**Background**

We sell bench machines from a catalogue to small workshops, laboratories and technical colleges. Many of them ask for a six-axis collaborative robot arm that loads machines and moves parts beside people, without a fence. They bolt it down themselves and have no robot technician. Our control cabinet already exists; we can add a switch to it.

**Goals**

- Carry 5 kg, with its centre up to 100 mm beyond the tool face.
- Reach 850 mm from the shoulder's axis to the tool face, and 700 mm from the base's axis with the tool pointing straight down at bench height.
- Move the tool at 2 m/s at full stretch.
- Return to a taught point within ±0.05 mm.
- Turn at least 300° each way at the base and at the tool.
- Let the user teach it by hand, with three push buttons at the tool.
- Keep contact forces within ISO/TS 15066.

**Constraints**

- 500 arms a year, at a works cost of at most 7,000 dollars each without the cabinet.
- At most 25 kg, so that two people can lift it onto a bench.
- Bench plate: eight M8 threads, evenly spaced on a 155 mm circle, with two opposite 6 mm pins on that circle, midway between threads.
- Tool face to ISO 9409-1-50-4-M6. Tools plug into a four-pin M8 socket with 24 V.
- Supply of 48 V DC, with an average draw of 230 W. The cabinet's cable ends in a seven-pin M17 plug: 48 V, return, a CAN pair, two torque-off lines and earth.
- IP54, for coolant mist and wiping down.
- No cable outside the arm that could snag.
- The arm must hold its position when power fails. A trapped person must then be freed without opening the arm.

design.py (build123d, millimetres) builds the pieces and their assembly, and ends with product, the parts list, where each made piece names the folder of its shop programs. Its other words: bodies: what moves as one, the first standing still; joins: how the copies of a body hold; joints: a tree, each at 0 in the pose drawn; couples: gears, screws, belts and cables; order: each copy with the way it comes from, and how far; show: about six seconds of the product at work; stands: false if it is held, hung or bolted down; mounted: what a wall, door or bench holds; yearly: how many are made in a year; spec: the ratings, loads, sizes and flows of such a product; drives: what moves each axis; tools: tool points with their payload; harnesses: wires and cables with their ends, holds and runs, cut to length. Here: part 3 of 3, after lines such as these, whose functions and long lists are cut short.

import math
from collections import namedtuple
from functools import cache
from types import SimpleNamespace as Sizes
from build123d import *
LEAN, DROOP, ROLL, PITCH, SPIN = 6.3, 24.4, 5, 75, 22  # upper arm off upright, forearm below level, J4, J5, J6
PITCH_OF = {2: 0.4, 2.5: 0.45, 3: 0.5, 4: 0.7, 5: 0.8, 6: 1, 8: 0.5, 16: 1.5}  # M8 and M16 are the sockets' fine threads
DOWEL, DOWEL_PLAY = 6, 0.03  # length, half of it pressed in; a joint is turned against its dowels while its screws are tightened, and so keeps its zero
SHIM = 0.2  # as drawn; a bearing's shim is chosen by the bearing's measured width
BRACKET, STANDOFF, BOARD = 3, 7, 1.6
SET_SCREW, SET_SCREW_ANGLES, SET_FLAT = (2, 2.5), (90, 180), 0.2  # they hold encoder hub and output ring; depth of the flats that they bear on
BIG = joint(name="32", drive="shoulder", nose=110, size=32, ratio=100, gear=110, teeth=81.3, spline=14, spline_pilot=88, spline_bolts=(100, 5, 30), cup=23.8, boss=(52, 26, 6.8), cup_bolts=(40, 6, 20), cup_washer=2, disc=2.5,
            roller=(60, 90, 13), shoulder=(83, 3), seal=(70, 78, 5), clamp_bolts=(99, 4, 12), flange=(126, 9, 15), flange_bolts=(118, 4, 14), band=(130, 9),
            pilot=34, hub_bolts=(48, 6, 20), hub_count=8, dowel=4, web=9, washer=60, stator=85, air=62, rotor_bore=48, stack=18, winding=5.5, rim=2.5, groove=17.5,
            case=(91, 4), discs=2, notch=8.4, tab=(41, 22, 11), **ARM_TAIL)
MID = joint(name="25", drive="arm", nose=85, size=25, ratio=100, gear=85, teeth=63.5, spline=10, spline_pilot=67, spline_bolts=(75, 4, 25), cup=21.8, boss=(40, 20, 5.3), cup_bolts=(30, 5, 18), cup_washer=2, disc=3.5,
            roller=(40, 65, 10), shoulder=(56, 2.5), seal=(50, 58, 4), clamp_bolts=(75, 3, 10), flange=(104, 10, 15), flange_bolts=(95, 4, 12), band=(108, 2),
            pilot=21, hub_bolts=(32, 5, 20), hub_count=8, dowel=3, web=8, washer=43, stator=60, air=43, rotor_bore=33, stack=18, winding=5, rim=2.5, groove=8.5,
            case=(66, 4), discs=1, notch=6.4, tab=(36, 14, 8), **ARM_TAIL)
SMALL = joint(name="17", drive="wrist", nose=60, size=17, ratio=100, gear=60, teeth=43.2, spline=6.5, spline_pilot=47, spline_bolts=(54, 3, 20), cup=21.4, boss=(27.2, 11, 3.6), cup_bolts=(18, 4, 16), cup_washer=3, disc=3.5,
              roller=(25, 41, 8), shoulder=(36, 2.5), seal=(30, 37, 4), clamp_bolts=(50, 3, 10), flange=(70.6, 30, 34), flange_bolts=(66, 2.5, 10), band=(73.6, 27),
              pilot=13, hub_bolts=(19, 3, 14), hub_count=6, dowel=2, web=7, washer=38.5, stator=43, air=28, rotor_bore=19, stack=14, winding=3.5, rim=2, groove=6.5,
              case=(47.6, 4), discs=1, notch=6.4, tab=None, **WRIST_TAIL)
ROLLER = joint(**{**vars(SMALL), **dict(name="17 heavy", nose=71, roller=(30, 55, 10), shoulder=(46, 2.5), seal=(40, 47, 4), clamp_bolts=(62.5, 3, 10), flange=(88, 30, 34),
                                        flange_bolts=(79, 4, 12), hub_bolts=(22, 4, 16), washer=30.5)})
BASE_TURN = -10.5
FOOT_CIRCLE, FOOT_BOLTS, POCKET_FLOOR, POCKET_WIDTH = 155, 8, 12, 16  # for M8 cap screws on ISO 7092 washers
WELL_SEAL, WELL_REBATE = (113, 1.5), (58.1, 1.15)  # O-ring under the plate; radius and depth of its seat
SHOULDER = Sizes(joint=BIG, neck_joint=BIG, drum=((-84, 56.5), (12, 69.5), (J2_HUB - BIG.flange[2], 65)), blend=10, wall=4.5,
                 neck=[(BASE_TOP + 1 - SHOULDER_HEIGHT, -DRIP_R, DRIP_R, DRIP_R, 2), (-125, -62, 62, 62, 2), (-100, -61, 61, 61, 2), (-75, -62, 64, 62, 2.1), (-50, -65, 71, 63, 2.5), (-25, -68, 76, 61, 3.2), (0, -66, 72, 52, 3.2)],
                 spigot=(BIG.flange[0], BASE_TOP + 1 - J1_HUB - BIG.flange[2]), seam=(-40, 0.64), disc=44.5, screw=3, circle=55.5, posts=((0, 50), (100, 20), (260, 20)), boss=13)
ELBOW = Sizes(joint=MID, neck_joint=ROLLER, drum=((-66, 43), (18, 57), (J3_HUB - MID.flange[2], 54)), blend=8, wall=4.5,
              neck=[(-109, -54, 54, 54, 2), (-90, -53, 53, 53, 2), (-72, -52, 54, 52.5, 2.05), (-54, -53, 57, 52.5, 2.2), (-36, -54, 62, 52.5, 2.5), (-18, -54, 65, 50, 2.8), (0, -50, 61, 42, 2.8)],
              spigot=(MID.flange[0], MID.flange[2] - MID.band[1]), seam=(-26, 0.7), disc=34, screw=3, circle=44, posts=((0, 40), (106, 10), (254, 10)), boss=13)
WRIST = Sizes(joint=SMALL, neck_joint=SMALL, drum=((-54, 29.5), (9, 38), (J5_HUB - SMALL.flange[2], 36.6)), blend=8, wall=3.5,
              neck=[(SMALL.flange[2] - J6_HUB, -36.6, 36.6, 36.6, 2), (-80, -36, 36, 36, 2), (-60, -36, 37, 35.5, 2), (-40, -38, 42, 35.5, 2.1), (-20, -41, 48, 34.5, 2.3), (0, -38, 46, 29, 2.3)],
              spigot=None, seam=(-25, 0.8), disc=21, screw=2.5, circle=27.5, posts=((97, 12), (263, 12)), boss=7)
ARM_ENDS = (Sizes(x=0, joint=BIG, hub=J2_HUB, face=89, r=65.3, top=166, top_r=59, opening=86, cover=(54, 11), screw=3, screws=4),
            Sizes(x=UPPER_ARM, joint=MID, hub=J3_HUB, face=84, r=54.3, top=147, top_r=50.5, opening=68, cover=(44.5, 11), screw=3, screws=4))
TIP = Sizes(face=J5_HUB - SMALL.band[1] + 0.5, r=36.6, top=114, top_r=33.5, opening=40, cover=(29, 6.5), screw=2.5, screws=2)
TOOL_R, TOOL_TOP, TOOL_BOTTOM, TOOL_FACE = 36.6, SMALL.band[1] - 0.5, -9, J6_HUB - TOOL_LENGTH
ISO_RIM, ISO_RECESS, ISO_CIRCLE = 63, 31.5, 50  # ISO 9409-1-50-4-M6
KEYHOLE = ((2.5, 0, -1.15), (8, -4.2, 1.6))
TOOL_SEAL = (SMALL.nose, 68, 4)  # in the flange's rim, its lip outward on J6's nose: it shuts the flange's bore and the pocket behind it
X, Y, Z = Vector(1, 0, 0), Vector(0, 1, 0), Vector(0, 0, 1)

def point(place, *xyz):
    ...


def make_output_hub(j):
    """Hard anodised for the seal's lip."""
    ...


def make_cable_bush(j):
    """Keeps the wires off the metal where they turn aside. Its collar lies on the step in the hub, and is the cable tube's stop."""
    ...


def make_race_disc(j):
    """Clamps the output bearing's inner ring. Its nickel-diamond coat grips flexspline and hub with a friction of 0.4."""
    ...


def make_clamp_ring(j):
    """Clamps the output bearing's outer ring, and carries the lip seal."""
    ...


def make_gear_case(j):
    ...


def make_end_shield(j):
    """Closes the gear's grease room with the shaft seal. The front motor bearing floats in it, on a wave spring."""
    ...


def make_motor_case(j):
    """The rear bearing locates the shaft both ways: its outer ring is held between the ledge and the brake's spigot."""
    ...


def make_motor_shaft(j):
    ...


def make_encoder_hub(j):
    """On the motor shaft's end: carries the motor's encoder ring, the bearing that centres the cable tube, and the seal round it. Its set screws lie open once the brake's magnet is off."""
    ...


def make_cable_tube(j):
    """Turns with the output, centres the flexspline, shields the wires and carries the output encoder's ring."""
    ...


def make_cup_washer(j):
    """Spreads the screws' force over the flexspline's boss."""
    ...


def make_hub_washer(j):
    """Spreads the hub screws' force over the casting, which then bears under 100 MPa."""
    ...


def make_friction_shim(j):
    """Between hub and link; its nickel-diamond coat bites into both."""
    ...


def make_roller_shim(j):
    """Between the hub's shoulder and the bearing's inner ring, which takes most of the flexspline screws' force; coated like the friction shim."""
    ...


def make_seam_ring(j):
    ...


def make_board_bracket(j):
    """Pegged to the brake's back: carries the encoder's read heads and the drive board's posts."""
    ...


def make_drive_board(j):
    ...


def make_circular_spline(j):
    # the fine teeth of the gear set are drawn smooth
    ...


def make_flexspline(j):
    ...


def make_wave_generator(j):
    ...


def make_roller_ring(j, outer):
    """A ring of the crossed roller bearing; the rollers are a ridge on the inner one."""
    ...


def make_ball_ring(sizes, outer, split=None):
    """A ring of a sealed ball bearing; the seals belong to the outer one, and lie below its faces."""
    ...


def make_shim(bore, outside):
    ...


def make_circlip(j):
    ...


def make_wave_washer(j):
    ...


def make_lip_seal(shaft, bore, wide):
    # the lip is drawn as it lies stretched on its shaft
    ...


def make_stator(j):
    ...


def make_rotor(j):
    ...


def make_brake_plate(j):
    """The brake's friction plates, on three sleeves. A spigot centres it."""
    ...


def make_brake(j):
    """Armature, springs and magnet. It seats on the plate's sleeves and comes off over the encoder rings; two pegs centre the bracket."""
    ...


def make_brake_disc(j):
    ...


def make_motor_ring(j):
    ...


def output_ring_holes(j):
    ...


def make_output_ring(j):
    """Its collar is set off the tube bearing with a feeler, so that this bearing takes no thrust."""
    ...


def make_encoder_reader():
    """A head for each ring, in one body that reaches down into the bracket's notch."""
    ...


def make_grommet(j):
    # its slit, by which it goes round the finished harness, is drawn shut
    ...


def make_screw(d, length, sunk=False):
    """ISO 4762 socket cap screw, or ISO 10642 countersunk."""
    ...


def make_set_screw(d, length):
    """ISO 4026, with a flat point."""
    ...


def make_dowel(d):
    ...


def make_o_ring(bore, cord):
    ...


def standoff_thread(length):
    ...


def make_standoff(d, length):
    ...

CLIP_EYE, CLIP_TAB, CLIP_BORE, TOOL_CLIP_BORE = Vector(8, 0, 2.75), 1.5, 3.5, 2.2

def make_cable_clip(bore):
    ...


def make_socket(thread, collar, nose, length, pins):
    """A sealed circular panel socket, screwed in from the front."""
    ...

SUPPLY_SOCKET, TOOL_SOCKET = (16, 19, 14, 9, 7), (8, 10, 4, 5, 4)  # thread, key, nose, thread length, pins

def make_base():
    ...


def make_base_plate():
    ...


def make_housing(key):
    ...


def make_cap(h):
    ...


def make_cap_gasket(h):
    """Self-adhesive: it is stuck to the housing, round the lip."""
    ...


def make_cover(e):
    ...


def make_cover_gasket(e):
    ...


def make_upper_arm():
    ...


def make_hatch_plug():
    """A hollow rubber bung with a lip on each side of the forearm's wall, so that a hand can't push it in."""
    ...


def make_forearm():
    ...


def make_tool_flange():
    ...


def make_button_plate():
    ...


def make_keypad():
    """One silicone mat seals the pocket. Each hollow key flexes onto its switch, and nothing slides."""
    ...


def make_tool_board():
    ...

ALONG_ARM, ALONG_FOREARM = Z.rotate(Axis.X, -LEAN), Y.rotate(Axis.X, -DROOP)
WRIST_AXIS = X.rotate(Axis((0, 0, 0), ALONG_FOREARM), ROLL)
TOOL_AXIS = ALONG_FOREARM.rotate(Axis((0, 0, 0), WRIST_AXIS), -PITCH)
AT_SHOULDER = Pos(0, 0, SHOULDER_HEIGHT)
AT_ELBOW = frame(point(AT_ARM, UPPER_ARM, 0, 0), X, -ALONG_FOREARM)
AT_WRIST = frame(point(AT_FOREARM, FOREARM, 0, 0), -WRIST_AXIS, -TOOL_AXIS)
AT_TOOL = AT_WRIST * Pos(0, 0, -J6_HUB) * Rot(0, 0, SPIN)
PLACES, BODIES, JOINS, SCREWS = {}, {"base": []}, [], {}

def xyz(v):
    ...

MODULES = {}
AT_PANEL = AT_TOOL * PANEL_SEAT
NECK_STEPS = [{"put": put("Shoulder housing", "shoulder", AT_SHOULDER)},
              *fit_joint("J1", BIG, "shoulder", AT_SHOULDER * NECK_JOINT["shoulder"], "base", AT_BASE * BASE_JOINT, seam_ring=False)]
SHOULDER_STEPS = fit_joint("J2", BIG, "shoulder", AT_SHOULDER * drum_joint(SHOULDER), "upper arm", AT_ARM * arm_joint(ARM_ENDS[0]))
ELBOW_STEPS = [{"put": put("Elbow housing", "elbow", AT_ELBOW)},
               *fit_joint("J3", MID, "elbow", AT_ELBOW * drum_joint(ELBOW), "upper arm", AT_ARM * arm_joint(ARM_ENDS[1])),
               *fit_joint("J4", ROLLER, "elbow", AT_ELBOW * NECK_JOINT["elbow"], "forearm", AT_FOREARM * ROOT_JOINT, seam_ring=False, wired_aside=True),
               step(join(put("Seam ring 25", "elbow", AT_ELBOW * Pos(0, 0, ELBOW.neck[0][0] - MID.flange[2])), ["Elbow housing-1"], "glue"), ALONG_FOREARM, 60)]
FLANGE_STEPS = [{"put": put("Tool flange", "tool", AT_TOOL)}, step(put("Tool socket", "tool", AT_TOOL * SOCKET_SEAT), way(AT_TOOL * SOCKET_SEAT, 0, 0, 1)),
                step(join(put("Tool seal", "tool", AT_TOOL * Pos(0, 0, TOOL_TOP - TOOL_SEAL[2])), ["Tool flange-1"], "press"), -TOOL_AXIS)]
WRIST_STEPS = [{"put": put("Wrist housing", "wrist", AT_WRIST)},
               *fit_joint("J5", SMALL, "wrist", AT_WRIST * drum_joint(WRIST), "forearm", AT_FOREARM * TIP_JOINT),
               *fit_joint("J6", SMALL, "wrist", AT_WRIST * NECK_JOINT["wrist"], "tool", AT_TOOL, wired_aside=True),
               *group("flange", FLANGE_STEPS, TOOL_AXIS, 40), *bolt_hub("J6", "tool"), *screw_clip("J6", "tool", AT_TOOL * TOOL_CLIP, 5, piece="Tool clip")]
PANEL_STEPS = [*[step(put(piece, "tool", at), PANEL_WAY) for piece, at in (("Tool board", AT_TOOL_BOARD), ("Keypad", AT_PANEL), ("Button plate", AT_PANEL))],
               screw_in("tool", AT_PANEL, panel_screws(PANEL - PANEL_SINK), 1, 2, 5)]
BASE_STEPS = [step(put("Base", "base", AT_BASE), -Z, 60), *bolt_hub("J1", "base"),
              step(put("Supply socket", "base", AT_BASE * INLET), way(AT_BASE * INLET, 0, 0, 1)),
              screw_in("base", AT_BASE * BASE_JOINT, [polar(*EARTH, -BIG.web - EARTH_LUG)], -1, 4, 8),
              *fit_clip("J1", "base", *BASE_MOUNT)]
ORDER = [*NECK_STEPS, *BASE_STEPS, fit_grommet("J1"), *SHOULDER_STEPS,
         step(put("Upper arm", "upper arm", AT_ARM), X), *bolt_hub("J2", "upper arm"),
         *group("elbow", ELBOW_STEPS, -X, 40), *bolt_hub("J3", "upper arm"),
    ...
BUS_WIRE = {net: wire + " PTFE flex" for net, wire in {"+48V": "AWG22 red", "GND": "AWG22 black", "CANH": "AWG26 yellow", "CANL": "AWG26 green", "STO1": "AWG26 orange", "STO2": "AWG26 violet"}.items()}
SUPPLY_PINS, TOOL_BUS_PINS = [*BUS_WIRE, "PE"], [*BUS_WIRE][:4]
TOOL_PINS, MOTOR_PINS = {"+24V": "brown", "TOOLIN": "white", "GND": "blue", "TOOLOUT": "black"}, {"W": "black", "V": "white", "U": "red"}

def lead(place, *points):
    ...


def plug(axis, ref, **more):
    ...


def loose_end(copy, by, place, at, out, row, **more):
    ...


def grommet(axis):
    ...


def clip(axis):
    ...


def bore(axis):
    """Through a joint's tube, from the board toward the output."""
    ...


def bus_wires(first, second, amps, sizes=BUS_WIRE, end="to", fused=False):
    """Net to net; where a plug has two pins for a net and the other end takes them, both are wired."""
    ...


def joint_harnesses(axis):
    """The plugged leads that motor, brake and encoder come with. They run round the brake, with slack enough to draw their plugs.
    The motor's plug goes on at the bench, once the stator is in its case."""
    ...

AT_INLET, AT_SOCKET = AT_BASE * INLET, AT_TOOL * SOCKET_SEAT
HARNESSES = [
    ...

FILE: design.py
    {"name": "Tool", "after": MODULES["J6"].last, "ends": {"from": plug("J6", "J7"), "to": {"board": "Tool board-1", "ref": "J1"}},
     # the plug goes through the passage while the flange is held off; the wires are drawn after it as the flange goes on, and clipped in the pocket last
     "holds": {"grommet": grommet("J6"), "clip": {**clip("J6"), "after": MODULES["J6"].mount[0]}},
     "runs": [["from", 24, *lead(MODULES["J6"].board_at, (4, 11, 5)), "grommet", 151, *bore("J6")[:2], *lead(AT_TOOL, (-1, 0, 2), (8, 0, -4), (20, 0, -3), (30, *KEYHOLE[0][1:]), (34, *KEYHOLE[0][1:])), "clip",
               54, *lead(AT_TOOL, (37, -3, 16), (41, -9, 13), (41, -8, 3), (40, -2, 2), (36, 3, 2)), "to"]],
     "wires": bus_wires(TOOL_BUS_PINS, TOOL_BUS_PINS, 0.3, {net: wire.replace("22", "26") for net, wire in BUS_WIRE.items()}, fused=True)},
    {"name": "Tool socket", "after": "Tool socket-1", "ends": {"socket": loose_end("Tool socket-1", "lead", AT_SOCKET, -Z * TOOL_SOCKET[3], -Z, Y), "board": {"board": "Tool board-1", "ref": "J2"}},
     "runs": [["socket", 45, *lead(AT_PANEL, (4, -1, -15), (-7, 0, -15), (-8, 7, -15)), "board"]],
     "wires": [[net, f"socket.{k + 1}", f"board.{k + 1}", f"AWG28 {colour} PTFE", 0.4] for k, (net, colour) in enumerate(TOOL_PINS.items())]},
    *[harness for axis in MODULES for harness in joint_harnesses(axis)]]


def copies(name, piece):
    return [place * piece for place in PLACES[name]]


if __name__ == "__main__":
    assembly = Compound(children=[
        *copies("Base", make_base()),  # Base
        *copies("Base plate", make_base_plate()),  # Base plate
        *copies("Button plate", make_button_plate()),  # Button plate
        *copies("Elbow housing", make_housing("elbow")),  # Elbow housing
        *copies("Forearm", make_forearm()),  # Forearm
        *copies("Hatch plug", make_hatch_plug()),  # Hatch plug
        *copies("Keypad", make_keypad()),  # Keypad
        *copies("Shoulder housing", make_housing("shoulder")),  # Shoulder housing
        *copies("Tool board", make_tool_board()),  # Tool board
        *copies("Tool flange", make_tool_flange()),  # Tool flange
        *copies("Upper arm", make_upper_arm()),  # Upper arm
        *copies("Wrist housing", make_housing("wrist")),  # Wrist housing
        *copies("Elbow cap", make_cap(ELBOW)),  # Elbow cap
        *copies("Elbow gasket", make_cap_gasket(ELBOW)),  # Elbow gasket
        *copies("Lower cover", make_cover(ARM_ENDS[0])),  # Lower cover
        *copies("Lower cover gasket", make_cover_gasket(ARM_ENDS[0])),  # Lower cover gasket
        *copies("Shoulder cap", make_cap(SHOULDER)),  # Shoulder cap
        *copies("Shoulder gasket", make_cap_gasket(SHOULDER)),  # Shoulder gasket
        *copies("Tip cover", make_cover(TIP)),  # Tip cover
        *copies("Tip cover gasket", make_cover_gasket(TIP)),  # Tip cover gasket
        *copies("Upper cover", make_cover(ARM_ENDS[1])),  # Upper cover
        *copies("Upper cover gasket", make_cover_gasket(ARM_ENDS[1])),  # Upper cover gasket
        *copies("Wrist cap", make_cap(WRIST)),  # Wrist cap
        *copies("Wrist gasket", make_cap_gasket(WRIST)),  # Wrist gasket
        *copies("Board bracket arm", make_board_bracket(BIG)),  # Board bracket arm
        *copies("Board bracket wrist", make_board_bracket(SMALL)),  # Board bracket wrist
        *copies("Cable bush wrist", make_cable_bush(SMALL)),  # Cable bush wrist
        *copies("Cable tube 17", make_cable_tube(SMALL)),  # Cable tube 17
        *copies("Cable tube 25", make_cable_tube(MID)),  # Cable tube 25
        *copies("Cable tube 32", make_cable_tube(BIG)),  # Cable tube 32
        *copies("Clamp ring 17", make_clamp_ring(SMALL)),  # Clamp ring 17
        *copies("Clamp ring 17 heavy", make_clamp_ring(ROLLER)),  # Clamp ring 17 heavy
        *copies("Clamp ring 25", make_clamp_ring(MID)),  # Clamp ring 25
        *copies("Clamp ring 32", make_clamp_ring(BIG)),  # Clamp ring 32
        *copies("Cup washer 17", make_cup_washer(SMALL)),  # Cup washer 17
        *copies("Cup washer 25", make_cup_washer(MID)),  # Cup washer 25
        *copies("Cup washer 32", make_cup_washer(BIG)),  # Cup washer 32
        *copies("Drive board arm", make_drive_board(MID)),  # Drive board arm
        *copies("Drive board shoulder", make_drive_board(BIG)),  # Drive board shoulder
        *copies("Drive board wrist", make_drive_board(SMALL)),  # Drive board wrist

        *copies("Encoder hub arm", make_encoder_hub(BIG)),  # Encoder hub arm
        *copies("Encoder hub wrist", make_encoder_hub(SMALL)),  # Encoder hub wrist
        *copies("End shield 17", make_end_shield(SMALL)),  # End shield 17
        *copies("End shield 25", make_end_shield(MID)),  # End shield 25
        *copies("End shield 32", make_end_shield(BIG)),  # End shield 32
        *copies("Friction shim 17", make_friction_shim(SMALL)),  # Friction shim 17
        *copies("Friction shim 17 heavy", make_friction_shim(ROLLER)),  # Friction shim 17 heavy
        *copies("Friction shim 25", make_friction_shim(MID)),  # Friction shim 25
        *copies("Friction shim 32", make_friction_shim(BIG)),  # Friction shim 32
        *copies("Gear case 17", make_gear_case(SMALL)),  # Gear case 17
        *copies("Gear case 17 heavy", make_gear_case(ROLLER)),  # Gear case 17 heavy
        *copies("Gear case 25", make_gear_case(MID)),  # Gear case 25
        *copies("Gear case 32", make_gear_case(BIG)),  # Gear case 32
        *copies("Hub washer 17", make_hub_washer(SMALL)),  # Hub washer 17
        *copies("Hub washer 17 heavy", make_hub_washer(ROLLER)),  # Hub washer 17 heavy
        *copies("Hub washer 25", make_hub_washer(MID)),  # Hub washer 25
        *copies("Hub washer 32", make_hub_washer(BIG)),  # Hub washer 32
        *copies("Motor case 17", make_motor_case(SMALL)),  # Motor case 17
        *copies("Motor case 25", make_motor_case(MID)),  # Motor case 25
        *copies("Motor case 32", make_motor_case(BIG)),  # Motor case 32
        *copies("Motor shaft 17", make_motor_shaft(SMALL)),  # Motor shaft 17
        *copies("Motor shaft 25", make_motor_shaft(MID)),  # Motor shaft 25
        *copies("Motor shaft 32", make_motor_shaft(BIG)),  # Motor shaft 32
        *copies("Output hub 17", make_output_hub(SMALL)),  # Output hub 17
        *copies("Output hub 17 heavy", make_output_hub(ROLLER)),  # Output hub 17 heavy
        *copies("Output hub 25", make_output_hub(MID)),  # Output hub 25
        *copies("Output hub 32", make_output_hub(BIG)),  # Output hub 32
        *copies("Race disc 17", make_race_disc(SMALL)),  # Race disc 17
        *copies("Race disc 17 heavy", make_race_disc(ROLLER)),  # Race disc 17 heavy
        *copies("Race disc 25", make_race_disc(MID)),  # Race disc 25
        *copies("Race disc 32", make_race_disc(BIG)),  # Race disc 32
        *copies("Roller shim 17", make_roller_shim(SMALL)),  # Roller shim 17
        *copies("Roller shim 17 heavy", make_roller_shim(ROLLER)),  # Roller shim 17 heavy
        *copies("Roller shim 25", make_roller_shim(MID)),  # Roller shim 25
        *copies("Roller shim 32", make_roller_shim(BIG)),  # Roller shim 32
        *copies("Seam ring 17", make_seam_ring(SMALL)),  # Seam ring 17
        *copies("Seam ring 25", make_seam_ring(MID)),  # Seam ring 25
        *copies("Seam ring 32", make_seam_ring(BIG)),  # Seam ring 32
        *copies("Bearing shim arm", make_shim(BIG.ball[1] - 4, BIG.ball[1])),  # Bearing shim arm
        *copies("Bearing shim wrist", make_shim(SMALL.ball[1] - 4, SMALL.ball[1])),  # Bearing shim wrist
        *copies("Brake arm", make_brake(MID)),  # Brake arm
        *copies("Brake disc arm", make_brake_disc(MID)),  # Brake disc arm
        *copies("Brake disc shoulder", make_brake_disc(BIG)),  # Brake disc shoulder
        *copies("Brake disc wrist", make_brake_disc(SMALL)),  # Brake disc wrist
        *copies("Brake plate arm", make_brake_plate(MID)),  # Brake plate arm
        *copies("Brake plate shoulder", make_brake_plate(BIG)),  # Brake plate shoulder
        *copies("Brake plate wrist", make_brake_plate(SMALL)),  # Brake plate wrist
        *copies("Brake shoulder", make_brake(BIG)),  # Brake shoulder
        *copies("Brake wrist", make_brake(SMALL)),  # Brake wrist
        *copies("Circlip arm", make_circlip(BIG)),  # Circlip arm
        *copies("Circlip wrist", make_circlip(SMALL)),  # Circlip wrist
        *copies("Circular spline 17", make_circular_spline(SMALL)),  # Circular spline 17
        *copies("Circular spline 25", make_circular_spline(MID)),  # Circular spline 25
        *copies("Circular spline 32", make_circular_spline(BIG)),  # Circular spline 32
        *copies("Flexspline 17", make_flexspline(SMALL)),  # Flexspline 17
        *copies("Flexspline 25", make_flexspline(MID)),  # Flexspline 25
        *copies("Flexspline 32", make_flexspline(BIG)),  # Flexspline 32
        *copies("Grommet arm", make_grommet(BIG)),  # Grommet arm
        *copies("Grommet wrist", make_grommet(SMALL)),  # Grommet wrist
        *copies("Lip seal 17", make_lip_seal(*SMALL.seal)),  # Lip seal 17
        *copies("Lip seal 17 heavy", make_lip_seal(*ROLLER.seal)),  # Lip seal 17 heavy
        *copies("Lip seal 25", make_lip_seal(*MID.seal)),  # Lip seal 25
        *copies("Lip seal 32", make_lip_seal(*BIG.seal)),  # Lip seal 32
        *copies("Motor encoder ring arm", make_motor_ring(BIG)),  # Motor encoder ring arm
        *copies("Motor encoder ring wrist", make_motor_ring(SMALL)),  # Motor encoder ring wrist
        *copies("Output encoder ring arm", make_output_ring(BIG)),  # Output encoder ring arm
        *copies("Output encoder ring wrist", make_output_ring(SMALL)),  # Output encoder ring wrist
        *copies("Rotor 17", make_rotor(SMALL)),  # Rotor 17
        *copies("Rotor 25", make_rotor(MID)),  # Rotor 25
        *copies("Rotor 32", make_rotor(BIG)),  # Rotor 32
        *copies("Shaft seal arm", make_lip_seal(*BIG.shaft_seal)),  # Shaft seal arm
        *copies("Shaft seal wrist", make_lip_seal(*SMALL.shaft_seal)),  # Shaft seal wrist
        *copies("Stator 17", make_stator(SMALL)),  # Stator 17
        *copies("Stator 25", make_stator(MID)),  # Stator 25
        *copies("Stator 32", make_stator(BIG)),  # Stator 32
        *copies("Tube seal arm", make_lip_seal(*BIG.tube_seal)),  # Tube seal arm
        *copies("Tube seal wrist", make_lip_seal(*SMALL.tube_seal)),  # Tube seal wrist
        *copies("Wave generator 17", make_wave_generator(SMALL)),  # Wave generator 17
        *copies("Wave generator 25", make_wave_generator(MID)),  # Wave generator 25
        *copies("Wave generator 32", make_wave_generator(BIG)),  # Wave generator 32
        *copies("Wave washer arm", make_wave_washer(BIG)),  # Wave washer arm
        *copies("Wave washer wrist", make_wave_washer(SMALL)),  # Wave washer wrist
        *copies("Ball bearing inner 6802", make_ball_ring(SMALL.ball, outer=False, split=SMALL.ball_split)),  # Ball bearing inner 6802
        *copies("Ball bearing inner 6805", make_ball_ring(BIG.ball, outer=False, split=BIG.ball_split)),  # Ball bearing inner 6805
        *copies("Ball bearing outer 6802", make_ball_ring(SMALL.ball, outer=True, split=SMALL.ball_split)),  # Ball bearing outer 6802
        *copies("Ball bearing outer 6805", make_ball_ring(BIG.ball, outer=True, split=BIG.ball_split)),  # Ball bearing outer 6805
        *copies("Roller bearing inner 17", make_roller_ring(SMALL, outer=False)),  # Roller bearing inner 17
        *copies("Roller bearing inner 17 heavy", make_roller_ring(ROLLER, outer=False)),  # Roller bearing inner 17 heavy
        *copies("Roller bearing inner 25", make_roller_ring(MID, outer=False)),  # Roller bearing inner 25
        *copies("Roller bearing inner 32", make_roller_ring(BIG, outer=False)),  # Roller bearing inner 32
        *copies("Roller bearing outer 17", make_roller_ring(SMALL, outer=True)),  # Roller bearing outer 17
        *copies("Roller bearing outer 17 heavy", make_roller_ring(ROLLER, outer=True)),  # Roller bearing outer 17 heavy
        *copies("Roller bearing outer 25", make_roller_ring(MID, outer=True)),  # Roller bearing outer 25
        *copies("Roller bearing outer 32", make_roller_ring(BIG, outer=True)),  # Roller bearing outer 32
        *copies("Tube bearing inner 6700", make_ball_ring(SMALL.steady, outer=False)),  # Tube bearing inner 6700
        *copies("Tube bearing inner 6704", make_ball_ring(BIG.steady, outer=False)),  # Tube bearing inner 6704
        *copies("Tube bearing outer 6700", make_ball_ring(SMALL.steady, outer=True)),  # Tube bearing outer 6700
        *copies("Tube bearing outer 6704", make_ball_ring(BIG.steady, outer=True)),  # Tube bearing outer 6704
        *copies("Cable clip", make_cable_clip(CLIP_BORE)),  # Cable clip
        *copies("Encoder reader", make_encoder_reader()),  # Encoder reader
        *copies("Supply socket", make_socket(*SUPPLY_SOCKET)),  # Supply socket
        *copies("Tool clip", make_cable_clip(TOOL_CLIP_BORE)),  # Tool clip
        *copies("Tool seal", make_lip_seal(*TOOL_SEAL)),  # Tool seal
        *copies("Tool socket", make_socket(*TOOL_SOCKET)),  # Tool socket
        *copies("Well seal", make_o_ring(*WELL_SEAL)),  # Well seal
        *copies("Dowel 2", make_dowel(2)),  # Dowel 2
        *copies("Dowel 3", make_dowel(3)),  # Dowel 3
        *copies("Dowel 4", make_dowel(4)),  # Dowel 4
        *copies("Standoff M2.5x7", make_standoff(2.5, 7)),  # Standoff M2.5x7
        *copies("Standoff M2.5x12", make_standoff(2.5, 12)),  # Standoff M2.5x12
        *copies("Standoff M3x7", make_standoff(3, 7)),  # Standoff M3x7
        *copies("Standoff M3x10", make_standoff(3, 10)),  # Standoff M3x10
        *copies("Standoff M3x20", make_standoff(3, 20)),  # Standoff M3x20
        *copies("Standoff M3x40", make_standoff(3, 40)),  # Standoff M3x40
        *copies("Standoff M3x50", make_standoff(3, 50)),  # Standoff M3x50
        *copies("Screw M2.5x10", make_screw(2.5, 10)),  # Screw M2.5x10
        *copies("Screw M2.5x20", make_screw(2.5, 20)),  # Screw M2.5x20
        *copies("Screw M2.5x5", make_screw(2.5, 5)),  # Screw M2.5x5
        *copies("Screw M2.5x6", make_screw(2.5, 6)),  # Screw M2.5x6
        *copies("Screw M2.5x8", make_screw(2.5, 8)),  # Screw M2.5x8
        *copies("Screw M2x5", make_screw(2, 5)),  # Screw M2x5
        *copies("Screw M3x12", make_screw(3, 12)),  # Screw M3x12
        *copies("Screw M3x14", make_screw(3, 14)),  # Screw M3x14
        *copies("Screw M3x20", make_screw(3, 20)),  # Screw M3x20
        *copies("Screw M3x25", make_screw(3, 25)),  # Screw M3x25
        *copies("Screw M3x5", make_screw(3, 5)),  # Screw M3x5
        *copies("Screw M3x6", make_screw(3, 6)),  # Screw M3x6
        *copies("Screw M3x8", make_screw(3, 8)),  # Screw M3x8
        *copies("Screw M4x12", make_screw(4, 12)),  # Screw M4x12
        *copies("Screw M4x14", make_screw(4, 14)),  # Screw M4x14
        *copies("Screw M4x16", make_screw(4, 16)),  # Screw M4x16
        *copies("Screw M4x25", make_screw(4, 25)),  # Screw M4x25
        *copies("Screw M4x8", make_screw(4, 8)),  # Screw M4x8
        *copies("Screw M5x18", make_screw(5, 18)),  # Screw M5x18
        *copies("Screw M5x20", make_screw(5, 20)),  # Screw M5x20
        *copies("Screw M5x30", make_screw(5, 30)),  # Screw M5x30
        *copies("Screw M6x20", make_screw(6, 20)),  # Screw M6x20
        *copies("Set screw", make_set_screw(*SET_SCREW)),  # Set screw
        *copies("Sunk screw M3x10", make_screw(3, 10, sunk=True)),  # Sunk screw M3x10
        *copies("Sunk screw M3x8", make_screw(3, 8, sunk=True)),  # Sunk screw M3x8
        *copies("Sunk screw M4x12", make_screw(4, 12, sunk=True)),  # Sunk screw M4x12
    ])

BLUE, DARK = "#5ab4ff paint", "#26282c plastic"
# The foundry solution-treats and ages the castings to T6 before they are milled
CAST, BAR, STRONG = "aluminium A356", "aluminium 6061-T6", "aluminium 7075-T6"


def made(name, material, finish):
    return {name: {"folder": name.lower().replace(" ", "_"), "material": material, "finish": finish}}


def bought(name, unit, material, finish, grams, **more):
    return {name: {"bought": unit, "material": material, "finish": finish, "grams": grams, **more}}


def thread(male, d, z0, z1):
    return {"male": male, "d": d, "pitch": PITCH_OF[d], "from": [0, 0, z0], "to": [0, 0, z1]}


PIECES = {**made("Base", CAST, BLUE), **made("Base plate", "aluminium 5052-H32", "aluminium"), **made("Upper arm", CAST, BLUE), **made("Forearm", CAST, BLUE),
          **made("Hatch plug", "silicone", "#5ab4ff plastic"), **made("Tool flange", BAR, BLUE), **made("Button plate", "acetal (POM)", "#5ab4ff plastic"), **made("Tool board", "FR4", "green plastic"),
          **made("Cable bush wrist", "acetal (POM)", "white plastic"), **made("Keypad", "silicone", "#8fd0ff plastic"), "Well seal": {"bought": "ORING {}x{}".format(*WELL_SEAL)},
          **bought("Tool socket", "M8 panel socket, 4 pins, 30 V 3 A, IP67, front mounting M8x0.5, with leads", "brass", "nickel", 3, threads=[thread(True, 8, 0, -TOOL_SOCKET[3])]),
          **bought("Supply socket", "M17 hybrid panel socket, 7 pins, 63 V 14 A, IP67, front mounting M16x1.5, with leads", "brass", "nickel", 28, threads=[thread(True, 16, 0, -SUPPLY_SOCKET[3])]),
          **bought("Encoder reader", "twin off-axis magnetic read head, 20 bit absolute with battery-free turn counter, two SSI ports, 3.3 V, with lead", "PBT-GF30", DARK, 2),
          **bought("Tool seal", "rotary shaft seal {}x{}x{}, springless, NBR".format(*TOOL_SEAL), "rubber NBR", "black rubber", 4), "Set screw": {"bought": "ISO4026 M{}x{}".format(*SET_SCREW)},
          **bought("Cable clip", f"nylon P-clip {CLIP_BORE}, for M3", "PA6", "white plastic", 0.3), **bought("Tool clip", f"nylon P-clip {TOOL_CLIP_BORE}, for M3", "PA6", "white plastic", 0.3), **SCREWS}
for name in ("Shoulder", "Elbow", "Wrist"):
    PIECES |= made(name + " housing", CAST, BLUE) | made(name + " cap", "PC-ABS", BLUE) | made(name + " gasket", "foam", "#2f6fc0 rubber")
for name in ("Lower cover", "Upper cover", "Tip cover"):
    PIECES |= made(name, "PC-ABS", BLUE) | made(name + " gasket", "foam", "#2f6fc0 rubber")
for j, grams in ((BIG, 300), (MID, 150), (ROLLER, 120), (SMALL, 50)):
    PIECES |= made(f"Output hub {j.name}", STRONG, "aluminium") | made(f"Race disc {j.name}", STRONG, "aluminium") | made(f"Clamp ring {j.name}", BAR, "aluminium") | made(f"Gear case {j.name}", BAR, "aluminium")
    PIECES |= bought(f"Lip seal {j.name}", "rotary shaft seal {}x{}x{}, NBR".format(*j.seal), "rubber NBR", "black rubber", round(j.seal[0] / 14))
    PIECES |= made(f"Hub washer {j.name}", "steel C45", "steel") | made(f"Friction shim {j.name}", "spring steel", "nickel") | made(f"Roller shim {j.name}", "spring steel", "nickel")
    PIECES[f"Dowel {j.dowel}"] = {"bought": f"ISO2338 {j.dowel}x{DOWEL}"}
    for side in ("outer", "inner"):
        PIECES |= bought(f"Roller bearing {side} {j.name}", "crossed roller bearing {}x{}x{}, preloaded".format(*j.roller), "bearing steel 100Cr6", "steel", grams / 2)
        PIECES[f"Ball bearing {side} {j.ball_name}"] = {"bought": "BEARING " + j.ball_name}
for j, gear, stator, rotor, rating in ((BIG, 890, 400, 165, "1.9 N m, 5.3 peak, wound for 2500 rpm, 500 W"), (MID, 420, 200, 78, "0.85 N m, 2.4 peak, 3000 rpm, 270 W"), (SMALL, 150, 85, 33, "0.22 N m, 0.62 peak, wound for 3750 rpm, 86 W")):
    reducer, motor = f"strain wave reducer, cup set with pilots and hollow cam, size {j.size}, {j.ratio}:1", f"frameless torque motor {j.stator}x{j.stack}, 48 V, {rating}"
    PIECES |= made(f"End shield {j.size}", BAR, "aluminium") | made(f"Motor case {j.size}", BAR, "aluminium") | made(f"Motor shaft {j.size}", "steel C45", "steel")
    PIECES |= made(f"Cable tube {j.size}", "steel C45", "steel") | made(f"Seam ring {j.size}", BAR, BLUE) | made(f"Cup washer {j.size}", "steel C45", "steel")
    PIECES |= bought(f"Circular spline {j.size}", reducer, "ductile iron", "blackened steel", 0.5 * gear) | bought(f"Flexspline {j.size}", reducer, "alloy steel 42CrMo4", "steel", round(0.16 * gear))
    PIECES |= bought(f"Wave generator {j.size}", reducer, "bearing steel 100Cr6", "steel", round(0.34 * gear))
    PIECES |= bought(f"Stator {j.size}", motor, "electrical steel M270-35A", "copper", stator) | bought(f"Rotor {j.size}", motor, "mild steel S235", "nickel", rotor)
for j, brake, rating in ((BIG, 265, "two discs, 3 N m, 7 W"), (MID, 190, "1.5 N m, 7 W"), (SMALL, 95, "0.3 N m, 4 W")):
    unit = f"spring-applied hollow brake kit {j.brake}x{j.brake_length}, 48 V, {rating}"
    PIECES |= made(f"Drive board {j.drive}", "FR4", "green plastic")
    PIECES |= bought(f"Brake {j.drive}", unit, "mild steel S235", "zinc steel", round((0.9 - 0.15 * j.discs) * brake)) | bought(f"Brake plate {j.drive}", unit, "mild steel S235", "zinc steel", round(0.15 * j.discs * brake))
    PIECES |= bought(f"Brake disc {j.drive}", unit, "mild steel S235", "blackened steel", 0.1 * brake)
for j in (BIG, SMALL):
    s = j.spring
    PIECES |= made(f"Board bracket {j.family}", "aluminium 5052-H32", "aluminium") | made(f"Encoder hub {j.family}", "steel C45", "steel")
    PIECES |= bought(f"Grommet {j.family}", "split rubber grommet, bore {}, for a hole of {}".format(*j.grommet), "rubber EPDM", "black rubber", round(j.grommet[1] ** 2 / 220, 1))
    PIECES |= bought(f"Circlip {j.family}", f"shaft circlip DIN 471 {j.tail} x {j.circlip[2]}", "spring steel", "blackened steel", round(j.tail ** 2 / 320, 1), flexible=True)
    PIECES |= bought(f"Wave washer {j.family}", f"bearing preload wave spring for a {j.ball[1]} bore, {s.free} free, {s.newtons} N at {s.fitted}", "spring steel", "blackened steel",
                     round((s.outside ** 2 - s.bore ** 2) * s.strip / 160, 1), flexible=True)
    PIECES |= bought(f"Bearing shim {j.family}", f"shim ring {j.ball[1] - 4}x{j.ball[1]}x{SHIM}, from a set in steps of 0.02", "spring steel", "steel", round(j.ball[1] / 110, 1))
    for place, sizes in (("Shaft", j.shaft_seal), ("Tube", j.tube_seal)):
        PIECES |= bought(f"{place} seal {j.family}", "rotary shaft seal {}x{}x{}, springless, for grease, NBR".format(*sizes), "rubber NBR", "black rubber", round(sizes[0] / 18, 1))
    for side in ("outer", "inner"):
        PIECES |= bought(f"Tube bearing {side} {j.steady_name}", "sealed thin ball bearing {}, {}x{}x{}".format(j.steady_name, *j.steady), "bearing steel 100Cr6", "steel", round(j.steady[1] ** 2 / 250, 1))
    collar = [{**thread(False, h.d, 0, 0), "from": xyz(h.places[0]), "to": xyz(h.places[0] + h.along * SET_SCREW[1])} for h in output_ring_holes(j)]
    for side, bore, hub, more in (("Motor", j.encoder[0], "steel hub", {}), ("Output", j.tube[0], "steel hub for two set screws", {"threads": collar})):
        PIECES |= bought(f"{side} encoder ring {j.family}", f"magnetic nonius ring {bore}x{j.encoder[1]}, on a {hub}", "stainless steel 430", "blackened steel", round((j.encoder[1] ** 2 - bore ** 2) / 50), **more)
for d, length in ((3, STANDOFF), (3, 10), (3, 20), (3, 40), (3, 50), (2.5, STANDOFF), (2.5, 12)):
    PIECES |= bought(f"Standoff M{d}x{length}", f"brass spacer bolt, male-female, M{d}, body {length}, stud 6, key {d + 2.5:g}", "brass", "brass", round(0.07 * d * length + 0.1, 1),
                     threads=[thread(True, d, 0, -6), thread(False, d, length, length - standoff_thread(length))])

# links, a point and the direction of the axis, its angle as posed, travel to each side, rated and peak N m, degrees a second
# The torques are the motor's, times the ratio, times 0.7 (0.75 at the wrist), rounded down, or the gear's own limit if that is less.
# The payload, with its centre 100 beyond the tool face, asks 13.5 N m of J4 and J5.
AXES = {"J1": ("base", "shoulder", AT_SHOULDER, Z, -BASE_TURN, 360, 133, 333, 150),
        "J2": ("shoulder", "upper arm", AT_SHOULDER, X, -LEAN, 135, 133, 333, 150),
        "J3": ("upper arm", "elbow", AT_ELBOW, X, LEAN - DROOP - 90, 150, 59, 157, 180),
        "J4": ("elbow", "forearm", AT_ELBOW, ALONG_FOREARM, ROLL, 360, 16, 46, 225),
        "J5": ("forearm", "wrist", AT_WRIST, WRIST_AXIS, -PITCH, 135, 16, 46, 225),  # keeps the button block a finger's width off the forearm; its board's second processor guards this
        "J6": ("wrist", "tool", AT_WRIST, -TOOL_AXIS, SPIN, 360, 16, 46, 225)}
JOINTS, COUPLES, DRIVES = [], [], []
for name, (on, moves, at, axis, posed, travel, rated, peak, speed) in AXES.items():
    m, line = MODULES[name], {"type": "hinge", "at": xyz(at.position), "axis": list(axis)}
    JOINTS += [{"name": name, "on": on, "moves": moves, **line, "range": xyz((-travel - posed, travel - posed))}, {"name": name + " rotor", "on": m.case_body, "moves": name + " rotor", **line}]
    COUPLES.append({"follows": name + " rotor", "drive": name, "ratio": -m.joint.ratio if m.case_body == on else m.joint.ratio, "between": m.generator + m.flexspline, "unit": True})
    DRIVES.append({"joint": name, "by": m.stator + m.rotor, "rated": rated, "peak": peak, "speed": speed, "brake": True})

product = {
    "name": "Six-axis collaborative robot arm",
    "yearly": 500,
    "pieces": PIECES,
    "bodies": BODIES,
    "joins": JOINS,
    "joints": JOINTS,
    "couples": COUPLES,
    "drives": DRIVES,
    "tools": [{"on": "Tool flange-1", "at": xyz(point(AT_TOOL, 0, 0, TOOL_FACE)), "payload_kg": 5}],
    "harnesses": HARNESSES,
    "order": ORDER,
    "stands": False,
    "mounted": ["Base-1"],
    "show": [{"move": {"J2": -30, "J4": -5, "J5": 39, "J6": -180}, "seconds": 1.3},
             {"move": {"J2": -5, "J3": 15, "J5": -1}, "seconds": 0.7},
             {"move": {"J1": -85, "J2": 12, "J3": 28, "J4": 85, "J5": 15, "J6": 0}, "seconds": 1.3},
             {"move": {"J1": -150, "J2": -15, "J3": 25, "J4": -5, "J5": -1, "J6": 185}, "seconds": 1.3},
             {"move": {"J2": -42, "J3": 26, "J5": 25}, "seconds": 0.7},
             {"move": dict.fromkeys(AXES, 0), "seconds": 1.6}],
    "spec": {"grams": 21000,
             "volts": 48, "watts": 230, "ip": 54, "mates": [["Base-1", f"PCD {FOOT_CIRCLE}"], ["Tool flange-1", f"PCD {ISO_CIRCLE}"]]},
}
